**Kick-off: cordless robotic pool cleaner**

Our customer is a brand that sells pool and garden goods online. Its buyers own private pools and are tired of a cable in the water. They want a robot that brushes and vacuums the floor by itself. Plan for 20,000 a year.

**In the pool**
- Floors up to 120 m², all covered on one 1.5 h charge; water 0.5 to 3 m deep.
- Suction width 300 mm.
- It must sink by itself and stay down while it works.
- IP68, in chlorinated water and strong sun.
- At least 2.5 litres of dirt, which stays in when the robot is lifted and is emptied without tools.

**Electrical**
- 21.6 V nominal, 110 W at most.
- It must take the brand's present charger: 25.2 V, 2 A, 5.5 mm barrel plug.
- The motors stop out of the water and while charging.

**Handling and shipping**
- 4 kg dry.
- No more than 500 x 410 x 310 mm, with anything that moves at its furthest, so that the standard carton keeps room for padding.
- The packed robot survives a 0.8 m drop.
- The main lifting point takes 200 N, since people pull the robot out full of water. Any other handhold takes 100 N.
- The water runs out in under a minute at the pool's edge.
- Returned robots are repaired and resold, so motors, battery, electronics and brushes must be replaceable with hand tools.

**The maker**
An injection moulder with hand assembly. It has no unscrewing moulds, so a moulded internal thread is out. Line staff change often, so no lead may fit the wrong socket.

Please come back with a layout, the sizes that settle it, and a verdict on each point above.

The designer's answer:

**Heavy enough to sink, light enough to lift**

The depth sets the first load: 3 m of water is 0.3 bar on anything dry. The second is buoyancy. A sealed hull of this size would displace about 18 litres and need some 14 kg of ballast, so I let the hull flood and keep only one box dry. Inside it is 201 x 116 x 46 mm, about a litre, for battery, controller and drive motor. The pump motor stands in a tower on its lid.

I estimate the mass at 4.28 kg, the displaced volume at 3.66 litres and the air that stays trapped at 0.3 litres. That leaves 4.28 - 3.96 = 0.32 kg in water, or 3.1 N. It sinks, but 3.1 N gives little grip, so the pump must help.

A pump that blows out sideways adds no downforce. A propeller that throws the water straight up does. At an estimated 16 m³/h through a 70 mm bore the jet moves at 1.15 m/s and pushes down with 4.4 kg/s x 1.15 m/s = 5 N. Total 8 N.

**One drive motor, and how it turns**

The robot stands on two free front wheels and a driven brush roller at the tail, 335 mm apart. One gearmotor thus moves the robot and turns the brush. The price is gentle scrubbing, since the brush rolls at floor speed.

The gearmotor gives 0.5 N m at 54 rpm. Gears of 20, 24 and 30 teeth in the side arm carry this to the roller, 73.5 mm along the arm, which gets 0.75 N m at 36 rpm before losses. Even if all 8 N stood on the roller and gripped fully, it would slip at 8 x 0.048 = 0.38 N m. At the 0.8 N m peak the pinion's teeth carry 0.8 / 0.015 = 53 N, or 53 / (7.8 x 1.5 x 0.32) = 14 MPa, against about 25 MPa for acetal teeth in long use. The roller's 8 mm stainless shaft runs in plain plastic bushes, wetted by the pool.

For steering I weigh a second drive motor. It would draw another 11 W, and an aged pack's 118 Wh / 81 W is only 1.45 h. Instead the front axle swings 5 degrees about a kingpin near its far end. Drag swings it when the robot reverses, so it comes back on another line, with a radius of 335 / tan 5° = 3.8 m. An accelerometer reverses the motor at a wall, and a timer backs it up.

**Power**

Pump and drive take 2.6 + 0.5 A, so I count 70 W running. Twelve 18650 cells of 3.4 Ah, six in series and two in parallel, hold 21.6 V x 6.8 Ah = 147 Wh against 105 Wh needed. The controller limits the pump to 3.6 A, so at the peak 3.6 + 0.74 A make 109 W on a full pack, at 25.2 V.

**Keeping 0.3 bar out**

The lid closes on a 3 mm rubber cord with fourteen screws, and the pool's pressure presses it shut. Each motor shaft leaves through two lip seals rated for 1 bar, with grease between them. A one-way valve lets out gas from a failed cell.

The pump motor's own ball bearings carry the three-blade impeller, which leaves about 1.7 mm to its duct. The duct hangs in the dome and the motor stands on the box, so this gap depends on a chain of mouldings. Spigots in slots that point at the pump's axis locate the box on a ribbed guard, and the guard on the tub. Uneven shrinkage then neither binds them nor shifts the impeller. The tolerances from tub to dome and duct have yet to be added up against the 1.7 mm.

The key and lamps sit on the nose, on a small board under 16 mm of resin. Both dome leads plug into sealed M8 sockets on the lid, one with six pins and one with three. No lead crosses a moving joint.

**Dirt in, water out**

A basket lifted out from above would have to pass the pump and outlet, which hold the crown. So the filter leaves through the belly: a felt bag on a lid with four turn-buttons. It is tall ahead of the dry box and low beneath it, and holds 13,400 mm² x 228 mm = 3.05 litres.

Water enters by two mouths of 30 x 90 mm at 4.4 / 5.4 = 0.8 m/s. A hinged flap on each falls shut when the pump stops. At 5 kPa, my estimate of the pump's head, a clogged bag is pulled up with 0.184 x 0.228 x 5,000 = 210 N, so fourteen pegs on the lid pass through its hem into the tub's floor, 15 N each. Four drain windows in the tub's floor, 1,200 mm² together, have silicone flaps beneath them, which suction holds shut.

**Moulds and benches**

At 20,000 a year moulding suits nearly everything. It asks for about 1 degree of draft, walls near 2.2 mm and rounded inside corners. The dome, outlet, side handles, arms and the cones round the front axle are ASA for the sun, the tub is PP, the dry box PC-ABS. The lifting handle, guard and impeller are glass-filled PP. Shafts are turned from 316 stainless, the roller's core is cut from an extrusion, and felt and skirts are die-cut. The charging cap needs an M16 thread, so it is moulded with a plain bore and tapped in a jig. Four alike halves make both side handles, and both arms share their mouldings.

Assembly runs from the inside out. The dry box is filled, shut and leak-tested, then screwed into the tub with its guard. The arms and roller follow, then the axle and wheels. The dome, fitted out beforehand, is plugged in while held 150 mm up, and takes six screws from below. The filter goes in last. Service runs the same way back.

**Against the brief**

- 120 m² in 1.5 h: to be tested. It sweeps 10.9 m/min x 90 min x 0.3 m = 294 m², about 2.5 times the floor, on a route that is left partly to chance.
- 1.5 h: to be tested. Aged to 80%, the pack's 21.6 x 6.8 x 0.8 = 118 Wh still covers the 105 Wh by 12%, though not a second drive motor, at 81 x 1.5 = 122 Wh. Cells of 2.6 Ah would save some 30 g, but cover it by only 7% when new and fall short once aged.
- Suction width 300 mm: met between the skirts, which flare from 282 mm at the top to 300 mm at their lower edge. Tapered to 234 mm, they would fall 66 mm short. How well their open ends draw is to be tested.
- Depth, IP68: to be tested. At 0.5 m the outlet lies 225 mm under water.
- Sinks and stays down: to be tested. 3.1 N is slim: 8% more volume and trapped air would cancel it, so both must be worked out from the model before release.
- 4 kg: missed by an estimated 0.28 kg. Taking it out of metal or cells would leave less than 0.1 kg in water, so any saving must come from the plastic. Thinner walls in the dome, tub and arms, which I put at 1 kg together, must bring it. That takes at least 28% off their 2.2 mm and leaves 1.6 mm at most; whether they then still fill in the mould and bear the drop and the lifting handle's pull is to be tested.
- Size: met. 427 x about 365 x 275 mm, and 452 mm long at full steer.
- 110 W: not shown yet. 109 W leaves under 1% for the logic and the tolerance of both current limits, so these must be set lower. The controller holds the pump to 110 / 25.2 - 0.74 = 3.6 A, whatever the charge. The 4.3 A that the nominal 21.6 V would allow make as much as 127 W on a full pack.
- Charger: the socket takes a 5.5 mm barrel, but its 2.4 mm pin needs a 2.5 mm bore, and many such plugs have 2.1 mm. The brand must still say which. A diode in the charging line might reach an estimated 135 °C, which risks a fire in a sealed box with lithium cells, and would keep the cells a little short of full. So a MOSFET on the controller does its work: at 20 milliohms it gives off 2² x 0.02 = 0.08 W, where a diode that drops 0.5 V gives off 1 W. A full charge is to be tested.
- Motors stop in air and on charge: two electrodes and a charger input do it; to be tested.
- 200 N: to be tested; I estimate 25 MPa in the lifting handle. 100 N on a side handle: 100 x 134 / 4 / 437 mm³ = 8 MPa in the grip; its feet are to be tested.
- Drop: to be tested. Ribs cradle the battery, and the lid squeezes foam onto it.
- Draining: to be tested. At about 1 litre a second to begin with, 16 litres should take about half a minute.
- 2.5 litres, emptied without tools: met, 3.05 litres. Dirt staying in: to be tested.
- Chlorine and sun: to be tested. The arms and cones are ASA like the dome, since ABS ages faster in the sun. Chlorine attacks the acetal of gears and latches, and PP needs a stabiliser against the sun, so their grades must be settled first.
- Repair: met for motors, battery, controller and brushes, though for the brushes a pressed hub must be pulled off and the roller's pins need a punch. The potted pad and welded handles are replaced whole.
- Leads: met on the lid, with six pins against three. The controller's six sockets aren't in the model yet, and no two may be alike. The two wires at a motor's own tabs can still be swapped, which the final test must catch until the motors come with keyed leads.
- No moulded internal threads: met.

The thinner walls called for here are not yet in the model below, and they hold up its release.

design.py (build123d, millimetres) builds the pieces and their assembly, and ends with product, the parts list, where each made piece names the folder of its shop programs. Its other words: bodies: what moves as one, the first standing still; joins: how the copies of a body hold; joints: a tree, each at 0 in the pose drawn; after: joints that move first; holds_by: the pair that keeps a setting, or hand, or load; lifted: off the floor for this move; flexible: thin and springy; stops: copies that meet at the end of a range; couples: gears, screws, belts and cables; rolls: how it runs on the floor; cables: drawn only; order: each copy with the way it comes from, and how far; show: about six seconds of the product at work; comes_out: pulls right out; along: threaded on before the wire is fixed; yearly: how many are made in a year; spec: the ratings, loads, sizes and flows of such a product; drives: what moves each axis. Part 1 of 3:

FILE: design.py
"""Cordless robotic pool cleaner. The nose points to -x, the brush roller trails at +x."""
import functools
import math

from build123d import *


SUCTION_W = 300
WALL = 2.2
THIN = 1.8
DRAFT = 1
PLAY = 0.3
SIDES = (-1, 1)

# Thread-forming screws: diameter, pilot, clearance hole, boss
SMALL, SMALL_PILOT, SMALL_HOLE, SMALL_BOSS, SMALL_L = 2.9, 2.3, 3.3, 6.2, 9.5
LARGE, LARGE_PILOT, LARGE_HOLE, LARGE_BOSS, LARGE_L = 3.5, 2.7, 3.9, 7.2, 13
TINY, TINY_PILOT, SHORT_L, CAP_SEAT = 2.2, 1.75, 6.5, 1.6
LOCK_NUT, LOCK_WASHER, PORT_NUT = 3, 0.8, 3
SPIGOT_H, SPIGOT_PLAY, SPIGOT_FLOAT, LEAD_IN = 2.2, 0.1, 0.7, 0.6
COVE, BOX_COVE, RIB_COVE = 1, 1.4, 0.8  # inside corners of shells, of the dry box and at ribs
SHUT_OFF = 4  # draft where the steel of a mould shuts on steel
M3_HOLE, M4_HOLE = 3.4, 4.5

# Shells are led by rings: x of nose and tail, half width, fullness fore and aft, height at nose, side and tail
RIM_Z = 114
DOME_RIM = (-187, 208, 153, 3.6, 3.2, RIM_Z)
DOME_CREASE = (-185, 205, 151, 3.5, 3.15, 160, 172, 184)
DOME_BULGE = (-176, 184, 137, 3.2, 3.1, 194, 208, 221)
DOME_EDGE = (-161, 147, 113, 2.7, 2.8, 213, 230, 242)
DOME_CROWN = (-90, 80, 65, 2.3, 2.4, 240, 246, 251)
DOME_TOP = (-20, 20, 20, 2, 2, 246, 247, 248)
PANEL_STEP, FLARE = 0.6, 7.5
FLOOR_Z, TUB_TOP_Z = 33, 119
TUB_FOOT = (-181, 156, 149, 2.65, 3.3, FLOOR_Z)
REBATE = 1.3  # the dome's rim is stepped inside, and seats on the tub's lip
TUB_TOP = (-185.55, 206.55, 151.55, 3.6, 3.2, TUB_TOP_Z)
TUB_SPRUE_AT, TUB_SPRUE_D = (108, 30), 4.5

# Outlet
OUTLET_Z, GRILLE_R, NECK_R, NECK_Z = 274, 37.5, 40.5, 266.5
TURRET_FOOT = (-78, 62, 56.5, 2, 2.9, 234, 238, 243)
TURRET_SHOULDER = (-49, 50, 47.5, 4.2, 3.2, 262.5, 260, 260)
TURRET_POSTS = [(32 * i, 32 * j) for i in SIDES for j in SIDES]
VENT_D, VENT_X, VENT_Z = 8, -54, 256.5
BLEED_D, BLEED_AT = 5, (48, 10, 247)
VANES, VANE_T, VANE_RING_R = 16, 1.3, 20
VANE_ARC = [(2, 2), (20, 13), (36.6, 35)]  # radius and angle
DUCT_R, DUCT_EAR_Z, COLLAR_Z = 35, 234, 251
DOME_SPRUE_X, DOME_SPRUE_D = 45, 5.5

# Handles, pad and charging port: a point on the dome and the way it faces
GRIP_AT, GRIP_ALONG, GRIP_RISE = (19, 129, 210), (134, -4, 10), 36
GRIP_SPAN, GRIP_H, GRIP_ROOT, GRIP_D = 134, 54, (60, 11), 19.5
FOOT_A, FOOT_B, FOOT_H, FOOT_TILT, FOOT_FLOOR = 29, 19.5, 20, 6, 2.5
LIFT_Z, LIFT_BAR_Z, LIFT_WALL = 241, 228, 2.5
LIFT_PLAN = [(204, 52, 24), (140, 61, 5.5), (129, 79, 30), (102, 102, 5.5), (184, 86, 50), (217, 44, 60)]  # x, y and radius of its corners
LIFT_POSTS = [(160, 72, 208), (140, 80, 219)]
LIFT_RIBS = [(160, 72, 70, 50), (140, 80, 60, 50), (150, 76, -21.8, 96.5), (177, 67, 35, 46), (194, 56, 70, 40), (207, 36, 25, 26), (210, 12, 0, 20)]  # x, y, angle, length
PAD_AT, PAD_FACING = (-180, 0, 177), (-0.95, 0, 0.31)
PAD_L, PAD_W, PAD_T, PAD_BODY = 60, 21, 2, (55, 17)
PAD_BOARD, PAD_BOARD_Z, PAD_SCREW_X, PAD_DEPTH, PAD_BACK_Z = (36, 13, 1.6), -7, 22, 25, -27.5
PAD_POSTS, PAD_POST_D, PAD_CABLE_X = [(15.3 * s, 4 * s) for s in SIDES], 4.2, 7.5
KEY_X, KEY_D, LAMP_X = -8, 8, (0.5, 4, 7.5, 11)
PORT_AT, PORT_CAP_D, PORT_CAP_H = (186, 0, 198), 24, 23
BLANK_AT, BLANK_D, BLANK_H = (186, -31, 204), 16, 18.5
PORT_THREAD, PORT_PITCH, PORT_NECK, PORT_TAP_L, PORT_GLAND, PORT_FLATS = 16, 1, 9, 9, 1.15, 14.6
SEAT_WALL, FOOT_HOLE, FOOT_SEAT_D = 3.2, 5.5, 13
NUT_FLATS, NUT_H = 7, 3.2  # ISO 4032 M4

# Front wheels
WHEEL_X, WHEEL_R, WHEEL_Y, WHEEL_W = -158, 44, 140, 34
DRUM_R, DRUM_W, BAND_W, FIELD_R, CAP_R, CLAW_R, CLAW_W = 39.3, 30, 12, 41.3, 37.5, 34.5, 15
CLAWS, RIB_PITCH = 3, 21
WHEEL_HUB, CAP_RIM_Z = (-3.5, 21), 31.3
SNAP_R, SNAP_Z, BEAD = 20, 26, 0.5
WHEEL_SPRUE_R, WHEEL_SPRUE_D, GATE_RELIEF = 13, 2.6, 0.7
CONE_Y, CONE_L, CONE_R, GUIDE_W = 56, 67, (21.5, 30, 35), 11
CONE_SCREW, GUIDE_SCREW_R, CONE_MOUTH_Z = (11.5, 5), 26, 31
GUIDE_BLEED_R, GUIDE_BLEED_ANGLE = 29, 70
SHAFT_D, SHAFT_CHAMFER, PIN_D, PIN_L = 8, 0.5, 3, 16  # shafts are bright h9 bar
KINGPIN_HOLE, PIN_HOLE = 3.15, 2.97
TUNNEL_X, TUNNEL_Z = -151.2, 49  # back and roof of the axle's tunnel
KINGPIN_Y, STEER = 118, 5  # on reversing, drag rolls the axle's near end toward the nose
RUNNER_D, RUNNER_W, TRACK_Z = 16, 5, 5.5  # 688 ball bearings and the floor of their tracks
CLIP_GROOVE, CLIP_T, CLIP_SLOT = 6, 0.7, 0.76
NOSE_OUTLINE = [(86, 109), (86, 76), (58, 59), (55.5, 54), (55.5, 35)]  # half width and height
FAIRING = [(19, 9.5), (23.5, 4.5)]  # carries the nose's lip on into a cone: reach and half height
NOSE_PIN_D = 3.9
LOUVRES, LOUVRE_Y, LOUVRE_H = [(89, 65), (79.5, 65), (70, 63), (60.5, 48)], 7, 5  # height and outer end

# Roller and side arms
ROLLER_X, ROLLER_R, ROLLER_Y = 177, 48, 134
MODULE, PINION_Z, IDLER_Z, GEAR_Z, BACKLASH = 1.5, 20, 24, 30, 0.25
GEAR_FACE, GEAR_SPRUE_R, GEAR_SPRUE_D = (3.4, 11.2), 9.5, 2.2
IDLER_X = MODULE * (PINION_Z + IDLER_Z) / 2
ARM_L = IDLER_X + MODULE * (IDLER_Z + GEAR_Z) / 2
ARM_TILT, ARM_Y = 26, 148
HUB_X = ROLLER_X - ARM_L * math.sin(math.radians(ARM_TILT))
HUB_Z = ROLLER_R + ARM_L * math.cos(math.radians(ARM_TILT))
HUB_R, HUB_H, DISC_R, DISC_H, BAR_R, BAR_H, SEAM_H = 41.5, 20, 40, 9.5, 30, 15.5, 5
ROUND_CAP_R, CAP_WELL, GREY_R, GREY_H, GREY_COLLAR = 28, 11, 22.5, 24.5, 3
DIMPLES, DIMPLE_D, DIMPLE_R, DIMPLE_PITCH = 10, 2.4, 34, 27
ARM_SCREW_R, ARM_SCREW_ANGLES, JOURNAL_D = 22.8, (90, 180, 270), 8
ARCH_R = ROLLER_R + 4
ARCH_BEAD, ARCH_BEAD_X = 1.5, 120
CORE_R, CORE_WALL, KEYWAYS, FINS, SLEEVES, SLEEVE_L = 26, 1.5, 4, 18, 4, 50
SHAFT_FLAT, ROLLER_SHAFT_Y, ROLLER_PIN_Y, PIN_FLOAT, PUNCH_WAY = 6, 169.5, 141, 0.3, 7
HUB_GROOVE_D, HUB_GROOVE_W, HUB_GROOVE_Y = 7.4, 1.3, 166.5
BUSH_OD, BUSH_L, BUSH_FLANGE, BUSH_T = 10, 5.5, 15, 1

# Belly and filter
OPENING = (-12, 192, 236, 5)  # middle, length, width, corner
LID_X, LID_W, LID_Z, TRAY_Z = (-119, 96), SUCTION_W - 10, FLOOR_Z - 1, 21
MOUTH_X, MOUTH_L, MOUTH_W, MOUTH_Y, MOUTH_Z = 15, 30, 90, 52, 36
HINGE_X, HINGE_Z, HINGE_Y, FLAP_OPEN = MOUTH_X + 22, 41, 104.4, 60
SKIRT_X, SKIRT_T, SKIRT_Z = (MOUTH_X - 27, MOUTH_X + 27), 2, 7
BAG_L, BAG_W, BAG_Z, BAG_TOWER, BAG_R = OPENING[1] - 8, OPENING[2] - 8, 80, (56, 168), 3  # inside; the tower's length and top
BAG_T, HEM, HEM_BITE, TRAY_R, TRAY_RIB_Y = 1, 9.5, 0.3, 23, (-70, -24, 24, 70)
HEM_PEG_D, HEM_PEG_H, HEM_PEG_HOLE, HEM_PEG_OUT, HEM_PEG_PITCH = 3, 4.5, 5, 4.5, 56
WIRE_D, HOOP_X, HOOP_Y, HOOP_R = 3, (-76, 55), 90, 15
LATCH_Y, LATCH_NOSE, LATCH_Z, LATCH_GAP, LATCH_POST = 134, 19, 26.8, 1.2, 7
LATCH_AT = {"front": (-128, 0, 0), "rear": (105, 0, 180), "near": (MOUTH_X, -LATCH_Y, 90), "far": (MOUTH_X, LATCH_Y, -90)}  # x, y and where its nose points
DRAIN_X, DRAIN_Y, DRAIN_PEG_Y, DRAIN_PEG_PITCH = -133, (26.5, 44.5), 12.5, 14
DOME_TOWERS, DOME_BORE = [(-80, 131, 165), (45, 135.5, 172), (110, 112, 190)], 11  # x, y and top
TOWER_RIB_Z, TOWER_BLEED_D, TOWER_BLEED_R = RIM_Z - 4, 1.8, 4.5
GUARD_TOWERS, GUARD_BORE, GUARD_Z = [(-25, 136), (133, 80)], 9, 94
BEAM_W, BEAM_WEB, DECK_X, DECK_Y, STAND_BORE = 26, 24, 142, 90, 8.4

# Dry box: about a litre of air, so that the robot still sinks
BOX_X, BOX_Y, BOX_UNDER_Z, BOX_Z, BOX_WALL, BOX_R = (-30, 171), 58, 98, 147, 2.8, 4
BOX_FEET = [(x, 44 * s) for x in (-21, 114) for s in SIDES]
GROOVE_W, GROOVE_H, CORD_D, LAND = 4, 2.3, 3, 2
EAR_OUT, EAR_H, GUSSET_H, LID_RIM_T, LID_SCREW_L = 8.8, 12, 25, 4, 13
GATE_TAB_W, GATE_TAB_OUT, SPRUE_STUB = 10, 13, 4.6
PUMP_SEAL, DRIVE_SEAL = (12, 5), (16, 7)  # outside and width
LIMITER_D, LIMITER_L = 6, 7
PUMP_Z, PUMP_CAN, PUMP_L, PUMP_SHAFT, PUMP_SHAFT_L, PUMP_PCD, PUMP_BOSS = 203, 42, 66.5, 5, 49, 29, (17.5, 4.5)
IMPELLER_Z, IMPELLER_H, IMPELLER_R, IMPELLER_HUB_R, BLADES, BLADE_PITCH, BLADE_ARC = 238, 17, 33.2, 10, 3, 38, 100
BLADE_TIPS = [(0, 25), (0.08, 30.5), (0.2, 32.7), (0.35, 34), (0.5, 34), (0.65, 34), (0.8, 34), (0.92, 33), (1, 30.5)]  # share of the arc, radius
MOTOR_Y, MOTOR_D, MOTOR_OFF, MOTOR_PCD, MOTOR_SHAFT, MOTOR_FLAT, MOTOR_SHAFT_L = -57, 37, 7, 31, 6, 5.5, 38
MOTOR_BOSS, MOTOR_SCREW_ANGLES, MOTOR_SEAT = (12, 6), (30, 90, 150), 5
COUPLING_Y, COUPLING_L = 83, 26
CELL_D, PACK, PACK_X = 18.6, (72, 112, 37.5), 68
PACK_PAD, CRADLE_H = (60, 30, 3), 17
BOARD, BOARD_Z, BOARD_POSTS = (54, 104, 1.6), 114, [(0, -48), (0, 48), (-23, 0), (23, 0)]
LID_RIB_X, LID_RIB_H, CABLE_D, TIE_RISE = (0, 32, 64, 96, 128), 18, 4, 10
SOCKETS, RELIEF_AT, ELECTRODES = [(150, 46), (150, 22)], (-15, 42), [(116, -22), (140, -38)]
PANEL_THREAD, SOCKET_L, PLUG_THREAD, PLUG_D, PLUG_L = 12, 9, 8, 10, 28
PLUGS = {"battery": (20, -42, 90), "pump": (-12, -44, 180), "drive": (21, 19, 90), "pad": (16, 45, 0), "charge": (20, 33.25, 90), "water": (21, -20, 90)}  # x, y, angle

BOX_FLOOR_Z = BOX_UNDER_Z + BOX_WALL
BOX_MID, BOX_L = (BOX_X[0] + BOX_X[1]) / 2, BOX_X[1] - BOX_X[0]
LID_TOP_Z = BOX_Z + BOX_WALL
PACK_TOP_Z = BOX_FLOOR_Z + PACK[2]
BASE = (Align.CENTER, Align.CENTER, Align.MIN)
TOP = (Align.CENTER, Align.CENTER, Align.MAX)
FLIP = Rot(180, 0, 0)


def lean(height, angle=DRAFT):
    return abs(height) * math.tan(math.radians(angle))


def polar(r, angle):
    return r * math.cos(math.radians(angle)), r * math.sin(math.radians(angle))


def both(points):
    """Each point and its mirror across the middle plane."""
    return [(p[0], s * p[1], *p[2:]) for p in points for s in SIDES]


def across(x, y, z):
    """A place whose z points outward along y, and whose x stays x."""
    return Plane((x, y, z), (1, 0, 0), (0, math.copysign(1, y), 0)).location


class Post(BasePartObject):
    """A drafted boss or cored hole from its root to its tip, where it is d across."""

    def __init__(self, d, root, tip, draft=DRAFT, mode=Mode.ADD):
        height, plane = abs(tip - root), Plane((0, 0, root), (1, 0, 0), (0, 0, tip - root))
        solid = Solid.make_cone(d / 2 + lean(height, draft), d / 2, height, plane) if draft else Solid.make_cylinder(d / 2, height, plane)
        super().__init__(Part([solid]), mode=mode)


class Block(BasePartObject):
    """A drafted rib, pad or pocket from its root to its tip, where it is length by width with corners of radius r."""

    def __init__(self, length, width, root, tip, r=0, draft=DRAFT, mode=Mode.ADD):
        height = abs(tip - root)
        grow = lean(height, draft)
        face = Face.make_rect(length + 2 * grow, width + 2 * grow)
        face = face.fillet_2d(r + grow, face.vertices()) if r else face
        solid = Solid.extrude_taper(face, (0, 0, height), draft) if draft else Solid.extrude(face, (0, 0, height))
        super().__init__(Part([solid.transform_shape(Plane((0, 0, root), (1, 0, 0), (0, 0, tip - root)).reverse_transform)]), mode=mode)


class Turned(BasePartObject):
    """A profile of (radius, height) corners revolved about z; a third number rounds that corner."""

    def __init__(self, *corners, mode=Mode.ADD):
        face = Face(Wire.make_polygon([(c[0], 0, c[1]) for c in corners]))
        for r, z, blend in (c for c in corners if len(c) > 2):
            face = face.fillet_2d(blend, [face.vertices().sort_by_distance((r, 0, z))[0]])
        super().__init__(Part([Solid.revolve(face, 360, Axis.Z)]), mode=mode)


def d_section(d, flat):
    """A shaft's section, with its flat toward +y."""
    with BuildSketch() as section:
        Circle(d / 2)
        with Locations((0, flat)):
            Rectangle(d, d, mode=Mode.SUBTRACT)
    return section.face()


def lead_in(section, z, way):
    """The chamfer at the mouth of a bore, which runs from z in the given sense."""
    with BuildPart() as mouth:
        with BuildSketch(Plane.XY.offset(z)):
            add(section)
            offset(amount=LEAD_IN, kind=Kind.INTERSECTION)
        extrude(amount=way * (LEAD_IN + 0.2), taper=45)
    return mouth.part


class Spigot(BasePartObject):
    """A pilot that hangs from z, with a chamfered end."""

    def __init__(self, z, mode=Mode.ADD):
        r, tip = LARGE_BOSS / 2, z - SPIGOT_H
        with BuildPart(mode=Mode.PRIVATE) as spigot:
            Turned((0, z), (r, z), (r - 0.03, tip + 0.4), (r - 0.43, tip), (0, tip))
        super().__init__(spigot.part, mode=mode)


class SpigotSeats(BasePartObject):
    """Recesses under z for a set of spigots, each with a lead-in and its screw's hole. All are slots that point at the pump's axis, so uneven shrinkage
    neither binds them nor moves the impeller in its duct. Three locate; the last is wide."""

    def __init__(self, places, z, mode=Mode.SUBTRACT):
        with BuildPart(mode=Mode.PRIVATE) as seats:
            for x, y in places:
                wide = SPIGOT_FLOAT * ((x, y) == places[-1])
                seat, hole = LARGE_BOSS + SPIGOT_PLAY + wide, LARGE_HOLE + wide / 2
                slot = Plane((x, y, z), (x, y, 0))
                for depth, width in ((0, seat + 2 * LEAD_IN), (LEAD_IN, seat + 0.04), (SPIGOT_H, seat)):
                    with BuildSketch(slot.offset(-depth)):
                        SlotCenterToCenter(2 * SPIGOT_FLOAT, width)
                loft(ruled=True)
                with BuildSketch(slot):
                    SlotCenterToCenter(2 * SPIGOT_FLOAT, hole)
                extrude(amount=-SPIGOT_H - 2 * WALL)
        super().__init__(seats.part, mode=mode)


def inside_corners(part, z=None):
    """Its sharp hollow edges; with z, those that lie at that height."""
    sides = {}
    for face in part.faces():
        for edge in face.edges():
            if z is None or all(abs((edge @ t).Z - z) < 0.01 for t in (0, 0.3, 1)):
                sides.setdefault(edge, []).append(face.normal_at(edge @ 0.5))
    return ShapeList(edge for edge, normals in sides.items() if normals[0].cross(normals[-1]).dot(edge % 0.5) < -0.7)


# ---------------------------------------------------------------- shell surfaces

def ring(nose, tail, half, fore, aft, z_nose, z_side=None, z_tail=None, x0=0, count=48):
    """Points round a closed outline that is widest at x0."""
    z_side, z_tail, points = z_side or z_nose, z_tail or z_nose, []
    for k in range(count):
        c, s = polar(1, 360 * k / count)
        n = aft if c > 0 else fore
        r = (abs(c) ** n + abs(s) ** n) ** (-1 / n)
        x = r * c * (tail if c > 0 else -nose)
        z = z_side * (x - nose) * (x - tail) / (nose * tail) + z_nose * x * (x - tail) / (nose * (nose - tail)) + z_tail * x * (x - nose) / (tail * (tail - nose))
        points.append(Vector(x0 + x, r * s * half, z))
    return points


def toward(a, b, distance):
    return [p + (q - p).normalized() * distance for p, q in zip(a, b)]


def raised(points, dz):
    return [p + Vector(0, 0, dz) for p in points]


def inward(points, distance, slopes=None):
    """A ring moved into its shell, square to the surface that rises along slopes."""
    slopes = slopes or [Vector(0, 0, 1)] * len(points)
    return [p - (points[(k + 1) % len(points)] - points[k - 1]).cross(slopes[k]).normalized() * distance for k, p in enumerate(points)]


def blend(a, corner, b, inset=0):
    """Rings on the curve from a to b that rounds the corner."""
    rings = []
    for t in (0, 0.25, 0.5, 0.75, 1):
        points = [p * (1 - t) ** 2 + q * 2 * t * (1 - t) + r * t * t for p, q, r in zip(a, corner, b)]
        rings.append(inward(points, inset, [(q - p) * (1 - t) + (r - q) * t for p, q, r in zip(a, corner, b)]))
    return rings


def loop(points):
    return Wire([Edge.make_spline(points, periodic=True, parameters=list(range(len(points) + 1)))])


def skin(*bands):
    """The solid inside bands of rings, each lofted on from the one before."""
    faces = [face for band in bands for face in Shell.make_loft([loop(r) for r in band]).faces()]
    return Solid(Shell([*faces, Face(loop(bands[0][0])), Face(loop(bands[-1][-1]))]))


def ruled(*rings):
    return skin(*zip(rings, rings[1:]))


@functools.cache
def dome_skin(inset=0):
    """Skirt, crease, shoulder, edge and the top panel, which stands on a fine step."""
    rim, crease, bulge, edge, crown, top = (ring(*r) for r in (DOME_RIM, DOME_CREASE, DOME_BULGE, DOME_EDGE, DOME_CROWN, DOME_TOP))
    a, b, c, d = toward(crease, rim, 7), toward(crease, bulge, 7), toward(edge, bulge, 8), toward(edge, crown, 6)
    bands = [blend(a, crease, b, inset), blend(b, bulge, c, inset), blend(c, edge, d, inset)]
    if inset:
        panel = [*blend(d, crown, top, inset)[:-1], raised(top, -inset)]
        return skin([raised(inward(rim, inset), -math.copysign(1, inset)), bands[0][0]], *bands, panel)
    panel = blend(*(raised(r, PANEL_STEP) for r in (toward(d, crown, 0.6), crown, top)))
    return skin([rim, a], *bands, [d, panel[0]], panel)


def tub_ring(z, inset=0):
    t = (z - FLOOR_Z) / (TUB_TOP_Z - FLOOR_Z)
    return inward([p + (q - p) * t for p, q in zip(ring(*TUB_FOOT), ring(*TUB_TOP))], inset)


def on_dome(at, facing, proud=0.3):
    """The plane of a flat seat where a line meets the dome; its x lies across the robot."""
    way = Vector(facing).normalized()
    point = min((p for p, _ in dome_skin().find_intersection_points(Axis(at, way))), key=lambda p: (p - Vector(at)).length)
    return Plane(point + way * proud, (0, -1, 0), way).location


@functools.cache
def grip_place(side):
    """A side handle: x along it, y out of the dome, z square to its arch."""
    along = Vector(GRIP_ALONG[0], side * GRIP_ALONG[1], GRIP_ALONG[2]).normalized()
    out = Vector(0, side * polar(1, GRIP_RISE)[0], polar(1, GRIP_RISE)[1])
    middle = Vector(GRIP_AT[0], side * GRIP_AT[1], GRIP_AT[2])
    a, b = (on_dome(middle + along * end * GRIP_SPAN / 2, out, -0.8).position for end in SIDES)
    return Plane((a + b) / 2, b - a, (b - a).cross(out)).location


def foot_place(end):
    """The sole of a handle's foot, in the handle: z out of the dome."""
    return Pos(end * GRIP_SPAN / 2, 0) * Rot(0, 0, -end * FOOT_TILT) * Rot(-90, 0, 0)


def arm_place(side):
    """A side arm: origin on the drive axis, x toward the roller, z outward."""
    return Plane((HUB_X, side * ARM_Y, HUB_Z), (ROLLER_X - HUB_X, 0, ROLLER_R - HUB_Z), (0, side, 0)).location


FEET = [grip_place(side) * foot_place(end) for side in SIDES for end in SIDES]
FOOT_HOLES = [across(*(foot * Pos(0, 0, -SEAT_WALL / 2)).position) for foot in FEET]
PAD = on_dome(PAD_AT, PAD_FACING)
PORT, BLANK = Pos(PORT_AT), Pos(BLANK_AT)
WELLS = [(PORT, PORT_CAP_D + 2, PORT_THREAD + PLAY), (BLANK, BLANK_D + 2, SMALL_HOLE)]  # place, bore and hole
ARM_SCREWS = [polar(ARM_SCREW_R, a) for a in ARM_SCREW_ANGLES]


# ---------------------------------------------------------------- dome and its fittings

@functools.cache
def dome_body(inset=0):
    """The dome's skin, flared into a half barrel over each drive hub."""
    with BuildPart() as barrel:
        with Locations((HUB_X, 0, HUB_Z)):
            Cylinder(HUB_R - inset, 2 * ARM_Y + 30, rotation=(90, 0, 0))
        split(bisect_by=Plane.XY.offset(RIM_Z - bool(inset)))
    with BuildPart() as body:
        add(dome_skin(inset))
        add(barrel.part)
        roots = [e for e in body.edges().filter_by(GeomType.BSPLINE) if (e @ 0.5).Z > HUB_Z + 30 and math.hypot((e @ 0.5).X - HUB_X, (e @ 0.5).Z - HUB_Z) < HUB_R + 0.1]
        fillet(roots, FLARE - 1.5 * inset)
        if not inset:
            with Locations(*(across(HUB_X, side * ARM_Y, HUB_Z) for side in SIDES)):
                Turned((0, 0), (HUB_R + 1, 0), (HUB_R + 20, 5), (HUB_R + 20, 20), (0, 20), mode=Mode.SUBTRACT)
    return body.part


def dome_cups():
    """Sunk screw seats for the turret and the lifting handle: x, y and the height of their underside."""
    return [(x, y, DUCT_EAR_Z) for x, y in TURRET_POSTS] + both(LIFT_POSTS)


def foot_seat(height, room):
    """An oval that flares at 45 degrees from a handle's sole, so that a slide can leave sideways."""
    with BuildPart() as seat:
        for z in (0, height):
            with BuildSketch(Plane.XY.offset(z)):
                Ellipse(FOOT_A + room + abs(z), FOOT_B + room + abs(z))
        loft(ruled=True)
    return seat.part


def pad_window():
    with BuildPart() as window, Locations(Plane((PAD * Pos(0, 0, -SEAT_WALL / 2)).position, (0, -1, 0), (-1, 0, 0))):
        Block(PAD_BODY[0] + 0.6, PAD_BODY[1] + 0.8, 8, -6, PAD_BODY[1] / 2)
    return window.part


def make_dome():
    with BuildPart() as inside:  # bosses, seats and wells
        with Locations(*both(DOME_TOWERS)):
            Post(LARGE_BOSS, 45, 0, 0.5)
        with Locations(*dome_cups()):
            Post(LARGE_BOSS + 4.6, 30, 0)
        with Locations(*FEET):
            Post(FOOT_SEAT_D, -1, -SEAT_WALL, 62)
        for place, bore, _ in WELLS:
            with Locations(place):
                Post(bore + 2 * WALL, 30, -SEAT_WALL)
        with Locations(PAD):
            Block(PAD_L + 1, PAD_W + 1, -2, -SEAT_WALL, PAD_W / 2, 75)
    with BuildPart() as dome:
        add(dome_body())
        with Locations(*FEET):
            add(foot_seat(-7, 0))
        with Locations(PAD):
            Block(PAD_L, PAD_W, -2, 0, PAD_W / 2 - 0.1, 30)
        for place, bore, _ in WELLS:
            with Locations(place):
                Post(bore + 2 * WALL, -25, 0)
        with Locations(*FEET):
            add(foot_seat(3, 0.3), mode=Mode.SUBTRACT)
        Post(2 * (DUCT_R + 2 * WALL + PLAY), 230, COLLAR_Z)
        with Locations((DOME_SPRUE_X, 0)):  # the stub of the sprue, under the turret
            Post(DOME_SPRUE_D + 0.1, 240, COLLAR_Z)
        add(dome_body(WALL).cut(inside.part), mode=Mode.SUBTRACT)
        Post(2 * (DUCT_R + WALL), 230, COLLAR_Z + 1, mode=Mode.SUBTRACT)
        with Locations(*both(DOME_TOWERS)):
            Post(LARGE_PILOT - 0.2, 0, 28, 0.25, mode=Mode.SUBTRACT)
        with Locations(*dome_cups()):
            Post(LARGE_BOSS + 0.6, 30, WALL, mode=Mode.SUBTRACT)
            Cylinder(LARGE_HOLE / 2, 3 * WALL, mode=Mode.SUBTRACT)
        with Locations(*both([BLEED_AT])):  # the air under the crown leaves by the turret's vent
            Cylinder(BLEED_D / 2, 10, mode=Mode.SUBTRACT)
        with Locations(*FOOT_HOLES):
            Post(FOOT_HOLE, 8, -8, mode=Mode.SUBTRACT)
        for place, bore, hole in WELLS:
            with Locations(place):
                Post(bore, 30, 0, mode=Mode.SUBTRACT)
                Post(bore, -30, -SEAT_WALL, mode=Mode.SUBTRACT)
                Cylinder(hole / 2, 12, mode=Mode.SUBTRACT)
        with Locations(PORT * Pos(0, 0, -SEAT_WALL)), GridLocations(0, PORT_FLATS + PLAY + 2, 1, 2):  # these flats key the socket
            Box(8, 2, SEAT_WALL, align=BASE)
        roots = inside_corners(dome.part).filter_by(GeomType.BSPLINE)  # of the collar, the cups, the towers and the wells
        fillet(roots.filter_by(lambda edge: edge.length > 25 and edge.center().X > TURRET_FOOT[0] - 10), RIB_COVE)
        add(pad_window(), mode=Mode.SUBTRACT)
        add(ruled(inward(ring(*DOME_RIM[:5], RIM_Z - 1), REBATE - 0.2), inward(ring(*DOME_RIM[:5], TUB_TOP_Z), REBATE)), mode=Mode.SUBTRACT)
    return dome.part


@functools.cache
def turret_body(inset=0):
    """A flank with a flat brow, a crisp shoulder, and a hollow blend into the neck."""
    foot, shoulder, sole = ring(*TURRET_FOOT), ring(*TURRET_SHOULDER), ring(*TURRET_FOOT[:5], 230 - inset)
    throat, neck = (ring(-r, r, r, 2, 2, z) for r, z in ((NECK_R + 1.5 - 0.5 * inset, NECK_Z - 1.5 - inset), (NECK_R + 0.8 - 0.6 * inset, NECK_Z + 4.5 - 2.25 * inset)))
    corner = blend(toward(shoulder, foot, 2.5), shoulder, toward(shoulder, throat, 2), inset)
    return skin([inward(sole, 1.2 * inset), inward(foot, 1.2 * inset)], [inward(foot, 1.2 * inset), corner[0]], corner, blend(corner[-1], throat, neck))


def make_turret():
    with BuildPart() as posts:
        with Locations(*TURRET_POSTS):
            Post(LARGE_BOSS, NECK_Z, DUCT_EAR_Z + WALL + 0.1, 0.5)
    with BuildPart() as turret:
        add(turret_body())
        Turned((0, NECK_Z), (NECK_R + 0.4, NECK_Z), (NECK_R, OUTLET_Z + 0.5, 1), (0, OUTLET_Z + 0.5))
        add(turret_body(2), mode=Mode.SUBTRACT)
        add(dome_skin(), mode=Mode.SUBTRACT)
        add(posts.part & turret_body(1))
        Post(2 * GRILLE_R + 0.4, NECK_Z - 1, OUTLET_Z + 1, mode=Mode.SUBTRACT)
        with Locations(*TURRET_POSTS):
            Post(LARGE_PILOT - 0.2, DUCT_EAR_Z, NECK_Z - 5, 0.5, mode=Mode.SUBTRACT)
        with Locations((VENT_X, 0, VENT_Z)):  # lets the air out as it sinks
            Cylinder(VENT_D / 2, 20, rotation=(0, 90, 0), mode=Mode.SUBTRACT)
    return turret.part


def make_grille():
    """Origin on its underside."""
    top = OUTLET_Z - NECK_Z + 2
    with BuildLine() as vane:
        ThreePointArc(*(polar(*p) for p in VANE_ARC))
    long, short = vane.edge(), vane.edge().trim(0.5, 1)
    with BuildPart() as grille:
        for arc, start in ((long, 0), (short, 360 / VANES)):
            with BuildPart(mode=Mode.PRIVATE) as rib:
                for z, width in ((0, VANE_T + 0.3), (top, VANE_T)):
                    with BuildSketch(Plane.XY.offset(z)):
                        SlotArc(arc, width)
                loft(ruled=True)
            with PolarLocations(0, VANES // 2, start):
                add(rib.part)
        Post(7, 0, top)
        Post(3.5, 0, top - 2, mode=Mode.SUBTRACT)
        Turned((VANE_RING_R - 0.9, 0), (VANE_RING_R + 0.9, 0), (VANE_RING_R + 0.7, top), (VANE_RING_R - 0.7, top))
        Turned((DUCT_R, 0), (GRILLE_R + 2, 0), (GRILLE_R + 2, 2), (GRILLE_R + 0.1, 2), (GRILLE_R, top), (DUCT_R + 0.9, top))
        with GridLocations(0, 2 * DUCT_R + 2.6, 1, 2):  # keys into the duct
            Block(4, 2, 0, -2)
    return grille.part


def make_duct():
    """Bell mouth and tube round the impeller."""
    with BuildPart() as duct:
        Turned((DUCT_R + 3.8, DUCT_EAR_Z - WALL), (DUCT_R + 3.8, DUCT_EAR_Z), (DUCT_R + WALL + 0.1, DUCT_EAR_Z), (DUCT_R + WALL - 0.3, NECK_Z - 2),
               (DUCT_R - 0.3, NECK_Z - 2), (DUCT_R + 0.1, DUCT_EAR_Z - WALL, 3.2))
        with BuildSketch(Plane.XY.offset(DUCT_EAR_Z)):
            RectangleRounded(2 * TURRET_POSTS[-1][0] + 14, 2 * TURRET_POSTS[-1][1] + 14, 7)
            Circle(DUCT_R + 3.5, mode=Mode.SUBTRACT)
            with Locations(*TURRET_POSTS):
                Circle(LARGE_HOLE / 2, mode=Mode.SUBTRACT)
        extrude(amount=-WALL)
        Block(4.2, 2 * GRILLE_R + 4, NECK_Z, NECK_Z - 4.2, mode=Mode.SUBTRACT)
    return duct.part


@functools.cache
def grip_body(inset=0):
    """The whole side handle: a round arch on two oval feet."""
    (x, y), floor = GRIP_ROOT, FOOT_FLOOR * inset / 2
    with BuildPart() as foot:
        for z, size in ((floor, 1), (6, 0.98), (11, 0.88), (15.5, 0.68), (18.5, 0.42), (FOOT_H, 0.15)):
            drop = inset * (1 - size * size)
            with BuildSketch(Plane.XY.offset(z - drop)):
                Ellipse((FOOT_A - inset) * size, (FOOT_B - inset) * size)
        loft()
    with BuildPart() as grip:
        with BuildLine() as arch:
            ThreePointArc((-x, y), (0, GRIP_H), (x, y))
        with BuildSketch(Plane(arch.line @ 0, z_dir=arch.line % 0)):
            Circle(GRIP_D / 2 - inset)
        sweep()
        with Locations(*(foot_place(end) for end in SIDES)):
            add(foot.part)
    return grip.part


def nut_trap():
    """Half of a hexagon, on whose two lower flanks the nut lies; the slot under it only cores the wall out."""
    flat, slot = NUT_FLATS / 2 + 0.05, 1.4
    flank = lambda x: (2 * flat - x) / math.sqrt(3)
    half = [(flat + 0.05, -1), (flat, flank(flat)), (slot, flank(slot)), (slot - 0.15, FOOT_B - 5)]
    with BuildPart() as trap:
        with BuildSketch(Plane.XZ):
            Polygon(*half, *((-x, z) for x, z in half[::-1]), align=None)
        extrude(amount=NUT_H, both=True)
        Block(2 * NUT_FLATS, NUT_H - 0.05, -1, FOOT_B - 4, draft=0.5, mode=Mode.INTERSECT)
    return trap.part


def make_grip_half():
    """Four alike make the two side handles; a foot traps an M4 nut on the screw's axis."""
    soles = [foot_place(end) * Rot(90, 0, 0) for end in SIDES]
    with BuildPart() as inside:  # nut pockets and locating posts
        with Locations(*soles):
            Block(2 * FOOT_A, 2 * FOOT_FLOOR, FOOT_B, -1, draft=0.5)
            Block(10.6, 2 * FOOT_FLOOR + 10.4, FOOT_B, -1, draft=0.5)
            with Locations((0, FOOT_FLOOR + 1.7)):
                add(nut_trap(), mode=Mode.SUBTRACT)
        with GridLocations(24, 0, 2, 1), Locations((0, GRIP_H - 1.2)):
            Post(5, GRIP_D, -1)
    with BuildPart() as half:
        add(grip_body())
        add(grip_body(2).cut(inside.part), mode=Mode.SUBTRACT)
        with Locations(*(foot_place(end) for end in SIDES)):
            Cylinder(M4_HOLE / 2, 20, mode=Mode.SUBTRACT)
        split(bisect_by=Plane.XY)
        with Locations(*soles), Locations((0, -2)):
            Block(2 * FOOT_A + 2, 4, FOOT_B + 1, -1, draft=0.5, mode=Mode.SUBTRACT)
        with Locations((12, GRIP_H - 1.2)):
            Post(2.4, 0, -2.5)
        with Locations((-12, GRIP_H - 1.2)):
            Post(2.5, 0, 7, mode=Mode.SUBTRACT)
    return half.part


@functools.cache
def lift_body(inset=0):
    """The lifting handle's horseshoe, before the dome and its underside trim it."""
    top, low = LIFT_Z - inset, 195 - inset
    with BuildSketch(Plane.XY.offset(low)) as plan:
        Polygon(*((x, y) for x, y, _ in LIFT_PLAN[::-1]), *((x, -y) for x, y, _ in LIFT_PLAN), align=None)
        for x, y, r in both(LIFT_PLAN):
            fillet(plan.vertices().sort_by_distance((x, y, 0))[0], r)
        offset(amount=lean(LIFT_Z - low, 1.5) - inset)
    with BuildPart() as body:
        extrude(plan.sketch, top - low, (0, 0, 1), taper=1.5)
        fillet(body.edges().group_by(Axis.Z)[-1], 4.5 - inset)
    return body.part


def finger_room():
    with BuildPart() as room:
        with BuildSketch(Plane.XZ):
            with BuildLine():
                FilletPolyline((105, 185), (203, LIFT_BAR_Z), (240, LIFT_BAR_Z), radius=40)
                Polyline((240, LIFT_BAR_Z), (240, 185), (105, 185))
            make_face()
        extrude(amount=120, both=True)
    return room.part


def make_lift_handle():
    """Glass-filled and ribbed, since it lifts the robot with the water in it."""
    with BuildPart() as ribs:  # they tie the posts to both walls, and brace the arms against twisting
        for x, y, angle, length in LIFT_RIBS:
            with Locations(*(Pos(x, side * y) * Rot(0, 0, side * angle) for side in SIDES)):
                Block(length, 1.2, LIFT_Z, 200, draft=0.5)
    with BuildPart() as handle:
        add(lift_body())
        add(lift_body(LIFT_WALL).cut(ribs.part), mode=Mode.SUBTRACT)
        add(finger_room(), mode=Mode.SUBTRACT)
        add(dome_skin(), mode=Mode.SUBTRACT)
        for x, y, z in both(LIFT_POSTS):
            with Locations(Pos(x, y) * Rot(0, 0, math.copysign(65, y))):
                Post(LARGE_BOSS, LIFT_Z - 1, z + WALL, 0.5)
                Post(LARGE_PILOT - 0.1, z + WALL, LIFT_Z - LIFT_WALL, 0.5, mode=Mode.SUBTRACT)
    return handle.part


def pad_hollow():
    """The inside of the lens: two posts for its back, and two posts and two ledges for the board."""
    with BuildPart() as hollow:
        Block(PAD_BODY[0] - 3.4, PAD_BODY[1] - 3.4, -PAD_DEPTH, 0, PAD_BODY[1] / 2 - 1.8, 0.5)
        with GridLocations(2 * PAD_SCREW_X, 0, 2, 1):
            Post(SMALL_BOSS - 0.4, 0, -PAD_DEPTH, 0.5, mode=Mode.SUBTRACT)
        with GridLocations(2 * PAD_SCREW_X + SMALL_BOSS, 0, 2, 1):
            Block(3, 2.4, 0, -PAD_DEPTH, draft=0.5, mode=Mode.SUBTRACT)
        with GridLocations(PAD_BOARD[0] + 0.4, 0, 2, 1):
            Block(1.6, PAD_BODY[1], 0, PAD_BOARD_Z, mode=Mode.SUBTRACT)
        for x, y in PAD_POSTS:
            with Locations((x, y)):
                Post(PAD_POST_D, 0, PAD_BOARD_Z, 0.5, mode=Mode.SUBTRACT)
                with Locations((math.copysign(1, x), math.copysign(1.5, y))):
                    Block(3.6, 3.6, 0, PAD_BOARD_Z, draft=0.5, mode=Mode.SUBTRACT)
    return hollow.part


def make_pad_lens():
    """Smoked front of the control pad, and the cup for its resin; the lamps shine through thinned spots."""
    with BuildPart() as lens:
        Block(PAD_L - 0.2, PAD_W - 0.2, 0, PAD_T, PAD_W / 2 - 0.2)
        fillet(lens.edges().group_by(Axis.Z)[-1], 1)
        Block(PAD_BODY[0] - 0.2, PAD_BODY[1] - 0.2, 0, -PAD_DEPTH, PAD_BODY[1] / 2 - 0.2, 0.5)
        add(pad_hollow(), mode=Mode.SUBTRACT)
        with GridLocations(2 * PAD_SCREW_X, 0, 2, 1):
            Post(SMALL_PILOT - 0.2, -PAD_DEPTH, -3, 0.5, mode=Mode.SUBTRACT)
        with Locations(*PAD_POSTS):
            Post(TINY_PILOT - 0.1, PAD_BOARD_Z, 0, 0.5, mode=Mode.SUBTRACT)
        with Locations((KEY_X, 0)):
            Cylinder(KEY_D / 2 + 0.2, 3 * PAD_T, mode=Mode.SUBTRACT)
        with Locations(*((x, 0, PAD_T) for x in LAMP_X)):
            Cylinder(1.1, 1.4, mode=Mode.SUBTRACT)
    return lens.part


def make_pad_key():
    """Silicone key: the board's two screws squeeze its skirt by an eighth, which keeps water and resin off the switch."""
    r, foot = KEY_D / 2, PAD_BOARD_Z - 0.9
    with BuildPart() as key:
        Turned((0, 2.8), (r, 2.8, 0.8), (r, 0.1), (r + 2.2, 0.1), (r + 2.2, foot), (r + 0.7, foot), (r + 0.7, -0.8), (1.5, -0.8), (1.2, PAD_BOARD_Z + 2.25), (0, PAD_BOARD_Z + 2.25))
    return key.part


def make_pad_board():
    with BuildPart() as board:
        with BuildSketch():
            RectangleRounded(*PAD_BOARD[:2], 1)
            with Locations(*PAD_POSTS):
                Circle(TINY / 2, mode=Mode.SUBTRACT)
        extrude(amount=PAD_BOARD[2])
    return board.part


def make_pad_resin():
    """Clear resin, 16 deep over the board: the cores fan out in the first 7, and the jacket is embedded in the other 9. It also runs round the edges of the board"""
    with BuildPart() as resin:
        with Locations((0, 0, PAD_BOARD_Z)):
            Box(*PAD_BODY, PAD_DEPTH + PAD_BOARD_Z - 0.5, align=TOP)
            Box(*PAD_BOARD, align=TOP, mode=Mode.SUBTRACT)
        add(pad_hollow(), mode=Mode.INTERSECT)
        with Locations(*((x, y, PAD_BOARD_Z - PAD_BOARD[2]) for x, y in PAD_POSTS)):
            Cylinder(0.95 * TINY, 0.83 * TINY, align=TOP, mode=Mode.SUBTRACT)
        with Locations((PAD_CABLE_X, 0)):
            Cylinder(CABLE_D / 2, 2 * PAD_DEPTH, mode=Mode.SUBTRACT)
    return resin.part


def make_pad_back():
    """Clamps the potted pad to the dome."""
    with BuildPart() as back:
        Block(PAD_L + 0.1, PAD_W + 0.1, -SEAT_WALL, PAD_BACK_Z, PAD_W / 2 - 0.05)
        Block(PAD_BODY[0] + 1.2, PAD_BODY[1] + 0.8, 0, PAD_BACK_Z + 1.5, PAD_BODY[1] / 2 + 0.3, mode=Mode.SUBTRACT)
        fillet(inside_corners(back.part, PAD_BACK_Z + 1.5), COVE)
        with GridLocations(2 * PAD_SCREW_X, 0, 2, 1):
            Post(SMALL_BOSS, PAD_BACK_Z + 1, -PAD_DEPTH)
            Cylinder(SMALL_HOLE / 2, -2 * PAD_BACK_Z, mode=Mode.SUBTRACT)
        with Locations((PAD_CABLE_X, 0)):
            Cylinder(PLUG_D / 2 + 0.5, -2 * PAD_BACK_Z, mode=Mode.SUBTRACT)
    return back.part


def make_port_cap():
    """Screws onto the socket's M16 x 1 and squeezes an O-ring against its flange."""
    r, bore, core = PORT_CAP_D / 2, PORT_THREAD / 2, (PORT_THREAD - PORT_PITCH) / 2
    with BuildPart() as cap:
        Turned((bore + 1.9, 0), (r, 0), (r - 0.4, PORT_CAP_H, 3), (0, PORT_CAP_H), (0, PORT_CAP_H - 2.5), (core - 0.2, PORT_CAP_H - 2.5),
               (core, PORT_TAP_L), (bore, PORT_TAP_L), (bore, PORT_GLAND), (bore + 1.9, PORT_GLAND))
        with PolarLocations(r + 0.7, 10):
            Post(4, PORT_CAP_H + 1, 4, 2, mode=Mode.SUBTRACT)
    return cap.part


def make_blanking_cap():
    r, roof = BLANK_D / 2, BLANK_H - THIN
    with BuildPart() as cap:
        Turned((r - 1.6, 0), (r, 0), (r - 0.4, BLANK_H, 3), (0, BLANK_H), (0, roof), (r - 2, roof, 1.4))
        Post(SMALL_BOSS - 0.4, roof + 0.5, 0, 0.6)
        Post(SMALL_PILOT - 0.2, 0, roof, 0.5, mode=Mode.SUBTRACT)
    return cap.part


# ---------------------------------------------------------------- tub

def arch(inset=0):
    """The tunnel in which the roller turns."""
    r = ARCH_R + inset
    with BuildPart() as tunnel:
        with BuildSketch(Plane.XZ):
            with BuildLine():
                Line((ROLLER_X - r - 1, 10), (ROLLER_X - r, ROLLER_R))
                RadiusArc((ROLLER_X - r, ROLLER_R), (ROLLER_X, ROLLER_R + r), r)
                Polyline((ROLLER_X, ROLLER_R + r), (260, ROLLER_R + r), (260, 10), (ROLLER_X - r - 1, 10))
            make_face()
        extrude(amount=200, both=True)
    return tunnel.part


@functools.cache
def tub_body(inset=0):
    """The tub with a half barrel under each drive hub, less the roller's tunnel."""
    with BuildPart() as barrel:
        with BuildSketch(Plane.XZ), Locations((HUB_X, HUB_Z)):
            Circle(HUB_R - inset)
            Rectangle(2 * HUB_R, 2 * HUB_R, align=(Align.CENTER, Align.MIN), mode=Mode.SUBTRACT)
            if inset:
                Rectangle(2 * (HUB_R - inset), 2 * HUB_R, align=(Align.CENTER, Align.MIN))
        extrude(amount=ARM_Y, both=True)
        if inset:
            with Locations((HUB_X, 0)):
                Block(200, 2 * (ARM_Y - inset - 0.5), 200, 70, draft=0.5, mode=Mode.INTERSECT)
        else:
            split(bisect_by=Plane.XY.offset(RIM_Z), keep=Keep.BOTTOM)
    with BuildPart() as body:
        add(ruled(tub_ring(FLOOR_Z + inset, inset), tub_ring(TUB_TOP_Z + bool(inset), inset)))
        add(barrel.part)
        add(arch(inset), mode=Mode.SUBTRACT)
    return body.part


def cone_body(inset=0, past=0):
    """A wheel cone, from its tip along z."""
    tip, middle, mouth = (r - inset for r in CONE_R)
    with BuildPart() as cone:
        with BuildSketch(Plane.XZ):
            with BuildLine():
                ThreePointArc((tip + 0.3 * max(inset, 0), max(inset, 0)), (middle, CONE_L / 2), (mouth, CONE_L))
                Polyline((mouth, CONE_L), *([(mouth + lean(past), CONE_L + past)] if past else []), (0, CONE_L + past), (0, max(inset, 0)), (tip + 0.3 * max(inset, 0), max(inset, 0)))
            make_face()
        revolve(axis=Axis.Z)
    return cone.part


CONES = [across(WHEEL_X, side * CONE_Y, WHEEL_R) for side in SIDES]
CONE_SCREWS = [cone * Pos(x, y) for cone in CONES for x, y in both([CONE_SCREW])]
ARM_BOLTS = [across(*(arm_place(side) * Pos(*p)).position) for side in SIDES for p in ARM_SCREWS]
NOSE_PINS = [Plane((TUB_FOOT[0] + 3, y, 100), (0, 1, 0), (-1, 0, 0)).location for y in (-30, 30)]
GUARD_UNDER = GUARD_Z - WALL
TOWERS = both(DOME_TOWERS) + [(x, y, GUARD_UNDER - SPIGOT_H) for x, y in both(GUARD_TOWERS)]  # x, y and the face that the screw draws down
LATCH_POSTS = [(x, y) for x, y, _ in LATCH_AT.values()]
HEM_PEGS = both((end * (OPENING[1] / 2 + HEM_PEG_OUT), k * HEM_PEG_PITCH) for end in SIDES for k in (0.5, 1.5))  # from the opening's middle
HEM_PEGS += both((k * HEM_PEG_PITCH, OPENING[2] / 2 + HEM_PEG_OUT) for k in (-1, 0, 1))
DRAIN_FLAPS = [Pos(DRAIN_X, side * DRAIN_PEG_Y, FLOOR_Z) * Rot(0, 0, side * 90) for side in SIDES]


def arm_holes():
    """What the side cores form in the tub's two bulkheads: shaft hole, pilots, and the hollows of the screw columns."""
    with BuildPart() as hollows:
        for x, y, z in (bolt.position for bolt in ARM_BOLTS):
            with Locations(across(x, y, z - 33.2)):
                Block(3.2, 60, 2, -8.5, 1)
        with Locations((HUB_X, 0, HUB_Z)):
            Cylinder(HUB_R - WALL - 0.2, 2 * ARM_Y + 10, rotation=(90, 0, 0), mode=Mode.INTERSECT)
        add(arch(WALL + 0.2), mode=Mode.SUBTRACT)
    with BuildPart() as holes:
        with Locations(*(arm_place(side) for side in SIDES)):
            Post(BUSH_OD + 4.4, 2, -4, 0)
        with Locations(*ARM_BOLTS):
            Post(LARGE_PILOT, 2, -9.4, 0)
        add(hollows.part)
    return holes.part


def cone_way():
    """A cone's opening in the tub's corner, with the pilots and the hollow of its screw column."""
    with BuildPart() as way:
        add(cone_body(-0.15, 50))
        with Locations(*both([CONE_SCREW])):
            Post(SMALL_PILOT, 1, -9, 0)
        with Locations((CONE_SCREW[0], 0)):
            Block(2, 4, 1, -9, 0.8)
    return way.part


def axle_tunnel(wall=0):
    """The front axle swings in a tunnel under the nose, outside the hull, so that the pump draws nothing through the cones."""
    with BuildPart() as tunnel, Locations((TUNNEL_X - 25, 0)):
        Block(50 + 2 * wall, 2 * (CONE_Y + 1 + wall), FLOOR_Z - 1, TUNNEL_Z + wall)
    return tunnel.part


def lip_gap():
    """The lip that locates the dome is left out over the barrels."""
    with BuildPart() as gap, Locations((HUB_X, 0)):
        Block(2 * HUB_R + 0.6, 2 * ARM_Y + 40, TUB_TOP_Z + 1, RIM_Z - 0.1, draft=3)
    return gap.part


def side_notches(wall=0):
    """A blind notch in each side."""
    with BuildPart() as notches, Locations(*((MOUTH_X, side * TUB_FOOT[2]) for side in SIDES)):
        Block(2 + 1.6 * wall, 5 + 1.6 * wall, FLOOR_Z - 1, FLOOR_Z + 13 + wall, draft=12)
    return notches.part


def arch_bead():
    """A raised border on each side, along the edge of the roller's tunnel."""
    with BuildPart() as bead:
        add(ruled(tub_ring(FLOOR_Z, -ARCH_BEAD), tub_ring(HUB_Z - 20, -ARCH_BEAD)))
        with Locations((ARCH_BEAD_X + 10, 0)):
            Block(20, 2 * ARM_Y, HUB_Z, FLOOR_Z - 1, mode=Mode.INTERSECT)
    return bead.part

def make_tub():
    with BuildPart() as inside:
        for x, y, z, bore in [(*p, DOME_BORE) for p in both(DOME_TOWERS)] + [(*p, GUARD_UNDER - 0.1, GUARD_BORE) for p in both(GUARD_TOWERS)]:
            top = min(z, TOWER_RIB_Z)
            with Locations((x, y)):
                Post(bore + 2 * THIN + 2 * lean(z - top, 0.6), FLOOR_Z, top, 0.6)
            if abs(y) > DECK_Y:
                with Locations((x, y + math.copysign(12, y))):
                    Block(1.2, 14, FLOOR_Z, top, draft=0.5)
        for bolt in ARM_BOLTS:
            x, y, z = bolt.position
            with Locations((x, y - math.copysign(5, y))):
                Block(LARGE_BOSS - 0.4, 11, 50, z + LARGE_BOSS / 2, draft=0.5)
        with Locations(*((WHEEL_X + CONE_SCREW[0], side * (CONE_Y - 5)) for side in SIDES)):
            Block(5.4, 12, FLOOR_Z, WHEEL_R + CONE_SCREW[1] + 3, draft=0.5)
        add(axle_tunnel(WALL))
        add(side_notches(WALL))
        with Locations(*LATCH_POSTS):
            Post(LARGE_BOSS, FLOOR_Z, FLOOR_Z + 7)
    with BuildPart() as tub:
        add(tub_body())
        add(arch_bead())
        add(lip_gap(), mode=Mode.SUBTRACT)
        with Locations(*(across(HUB_X, side * ARM_Y, HUB_Z) for side in SIDES)):  # bulkheads for the arms
            Post(2 * (HUB_R - WALL - PLAY), 0, -12, 0)
        add(arch(), mode=Mode.SUBTRACT)
        add(tub_body(WALL).cut(inside.part), mode=Mode.SUBTRACT)
        for x, y, z in both(DOME_TOWERS):
            with Locations((x, y)):
                Post(DOME_BORE + 2 * THIN - 0.2, TOWER_RIB_Z, z, 0.5)
        with Locations(*CONES):
            add(cone_way(), mode=Mode.SUBTRACT)
        add(axle_tunnel(), mode=Mode.SUBTRACT)
        add(arm_holes(), mode=Mode.SUBTRACT)
        with Locations(*NOSE_PINS):
            Post(NOSE_PIN_D + 0.3, 10, -1, 0, mode=Mode.SUBTRACT)
        with Locations(*both(DOME_TOWERS)):  # room for a screw-holding driver, and a funnel that centres the head
            Turned((0, -160), (DOME_BORE / 2 + lean(155, 0.6), -160), (DOME_BORE / 2, -WALL - 2.4), (LARGE_BOSS / 2, -WALL), (0, -WALL), mode=Mode.SUBTRACT)
        with Locations(*both(GUARD_TOWERS)):
            Post(GUARD_BORE, FLOOR_Z - 1, GUARD_UNDER - SPIGOT_H - WALL, 0.6, mode=Mode.SUBTRACT)
        SpigotSeats(both(GUARD_TOWERS), GUARD_UNDER)
        with Locations(*both(DOME_TOWERS)):
            Cylinder(LARGE_HOLE / 2, 3 * WALL, mode=Mode.SUBTRACT)
            with Locations((TOWER_BLEED_R, 0)):  # lets the air out of the tower as the robot sinks
                Cylinder(TOWER_BLEED_D / 2, 3 * WALL, align=TOP, mode=Mode.SUBTRACT)
        with Locations(*LATCH_POSTS):
            Post(LATCH_POST, FLOOR_Z + 1, LATCH_Z - LATCH_GAP, 0.7)
            Post(LARGE_PILOT - 0.15, LATCH_Z - 2, FLOOR_Z + 6, 0.6, mode=Mode.SUBTRACT)
        with Locations(TUB_SPRUE_AT):  # the stub of the sprue, under the floor
            Post(TUB_SPRUE_D + 0.1, FLOOR_Z + 1, LATCH_Z - LATCH_GAP)
        with BuildSketch(Plane.XY.offset(FLOOR_Z)):
            with Locations((OPENING[0], 0)):
                RectangleRounded(*OPENING[1:])
                with Locations(*HEM_PEGS):
                    Circle(HEM_PEG_HOLE / 2)
            with Locations(*both((DRAIN_X, y) for y in DRAIN_Y)):
                RectangleRounded(19, 16, 2)
            with Locations(*both([(DRAIN_X, DRAIN_PEG_Y)])), GridLocations(DRAIN_PEG_PITCH, 0, 2, 1):
                Circle(2)
        extrude(amount=WALL + 0.5, mode=Mode.SUBTRACT)
        add(side_notches(), mode=Mode.SUBTRACT)
    return tub.part


def nose_shell(out, past=0):
    """The tub's wall moved outward, with the hollow lip in front of the axle."""
    bulge = [(FLOOR_Z - past, 0), (WHEEL_R - 7.5 - 0.4 * out, 0), (WHEEL_R - 4 - 0.4 * out, 3), (WHEEL_R + 4 + 0.4 * out, 3), (WHEEL_R + 7.5 + 0.4 * out, 0), (TUB_TOP_Z + past, 0)]
    return ruled(*(tub_ring(z, -out - d) for z, d in bulge))


def make_nose_panel():
    with BuildPart() as panel:
        with BuildSketch(Plane.YZ.offset(WHEEL_X)):
            Polygon(*NOSE_OUTLINE[::-1], *((-y, z) for y, z in NOSE_OUTLINE), align=None)
            with Locations(*((side * (LOUVRE_Y + end) / 2, z) for z, end in LOUVRES[:3] for side in SIDES)):
                SlotOverall(LOUVRES[2][1] - LOUVRE_Y, LOUVRE_H, mode=Mode.SUBTRACT)
            with Locations(*((side * (LOUVRE_Y + LOUVRES[3][1]) / 2, LOUVRES[3][0]) for side in SIDES)):
                SlotOverall(LOUVRES[3][1] - LOUVRE_Y, LOUVRE_H, mode=Mode.SUBTRACT)
        extrude(amount=-40)
        add(nose_shell(WALL), mode=Mode.INTERSECT)
        add(nose_shell(0), mode=Mode.SUBTRACT)
        with Locations(*NOSE_PINS):
            Post(NOSE_PIN_D, 7, 1.5)
    return panel.part


def make_drain_flap():
    """Suction holds it shut."""
    with BuildPart() as flap:
        with BuildSketch(), Locations((19, 0)):
            RectangleRounded(47, 26, 3)
        extrude(amount=-1)
        with GridLocations(0, DRAIN_PEG_PITCH, 1, 2):
            Turned((0, 0), (1.95, 0), (1.95, WALL), (2.6, WALL), (2.6, WALL + 0.5), (1, WALL + 3), (0, WALL + 3))
    return flap.part


# ---------------------------------------------------------------- front axle

def make_cone():
    with BuildPart() as post:  # a web ties it to the wall
        for z in (3, CONE_L):
            grow = lean(CONE_L - z, 0.6)
            with BuildSketch(Plane.XY.offset(z)) as section:
                Circle(SMALL_BOSS / 2 + grow)
                Rectangle(1.2 + 2 * grow, 12, align=(Align.CENTER, Align.MIN))
                fillet(section.vertices().filter_by_position(Axis.Y, 1, SMALL_BOSS), 1.6 - grow)
        loft(ruled=True)
    with BuildPart() as cone:
        add(cone_body())
        for z, grow in ((0, 0), (CONE_L / 3, 0.5)):
            with BuildSketch(Plane.XY.offset(z)):
                Polygon(*((-x - grow, y + grow) for x, y in FAIRING), *((-x - grow, -y - grow) for x, y in FAIRING[::-1]), align=None)
        loft(ruled=True)
        add(cone_body(2, 1).cut(*(Rot(0, 0, turn) * Pos(0, GUIDE_SCREW_R) * post.part for turn in (0, 180))), mode=Mode.SUBTRACT)
        fillet(inside_corners(cone.part), RIB_COVE)
        with GridLocations(0, 2 * GUIDE_SCREW_R, 1, 2):
            Post(SMALL_PILOT - 0.1, CONE_L, CONE_L - 12, 0.6, mode=Mode.SUBTRACT)
            Post(3.2, 0, CONE_L - 11, 0.6, mode=Mode.SUBTRACT)
        with GridLocations(0, 2 * GUIDE_SCREW_R + 6, 1, 2):  # where a post's hollow comes out, its mouth is cut back to a full wall
            Block(4, 10, 0, CONE_MOUTH_Z, 1.9, 0.6, mode=Mode.SUBTRACT)
        with Locations(*both([CONE_SCREW])):
            Cylinder(SMALL_HOLE / 2, 6, mode=Mode.SUBTRACT)
        with Locations((-7.5, 0)):
            Block(24.6, SHAFT_D + 1.6, -1, 2 + COVE, 4.7, mode=Mode.SUBTRACT)
    return cone.part


SLOT_L = (KINGPIN_Y + CONE_Y + CONE_L + TRACK_Z) * math.tan(math.radians(STEER))
KINGPIN_Z = KINGPIN_Y - CONE_Y - CONE_L
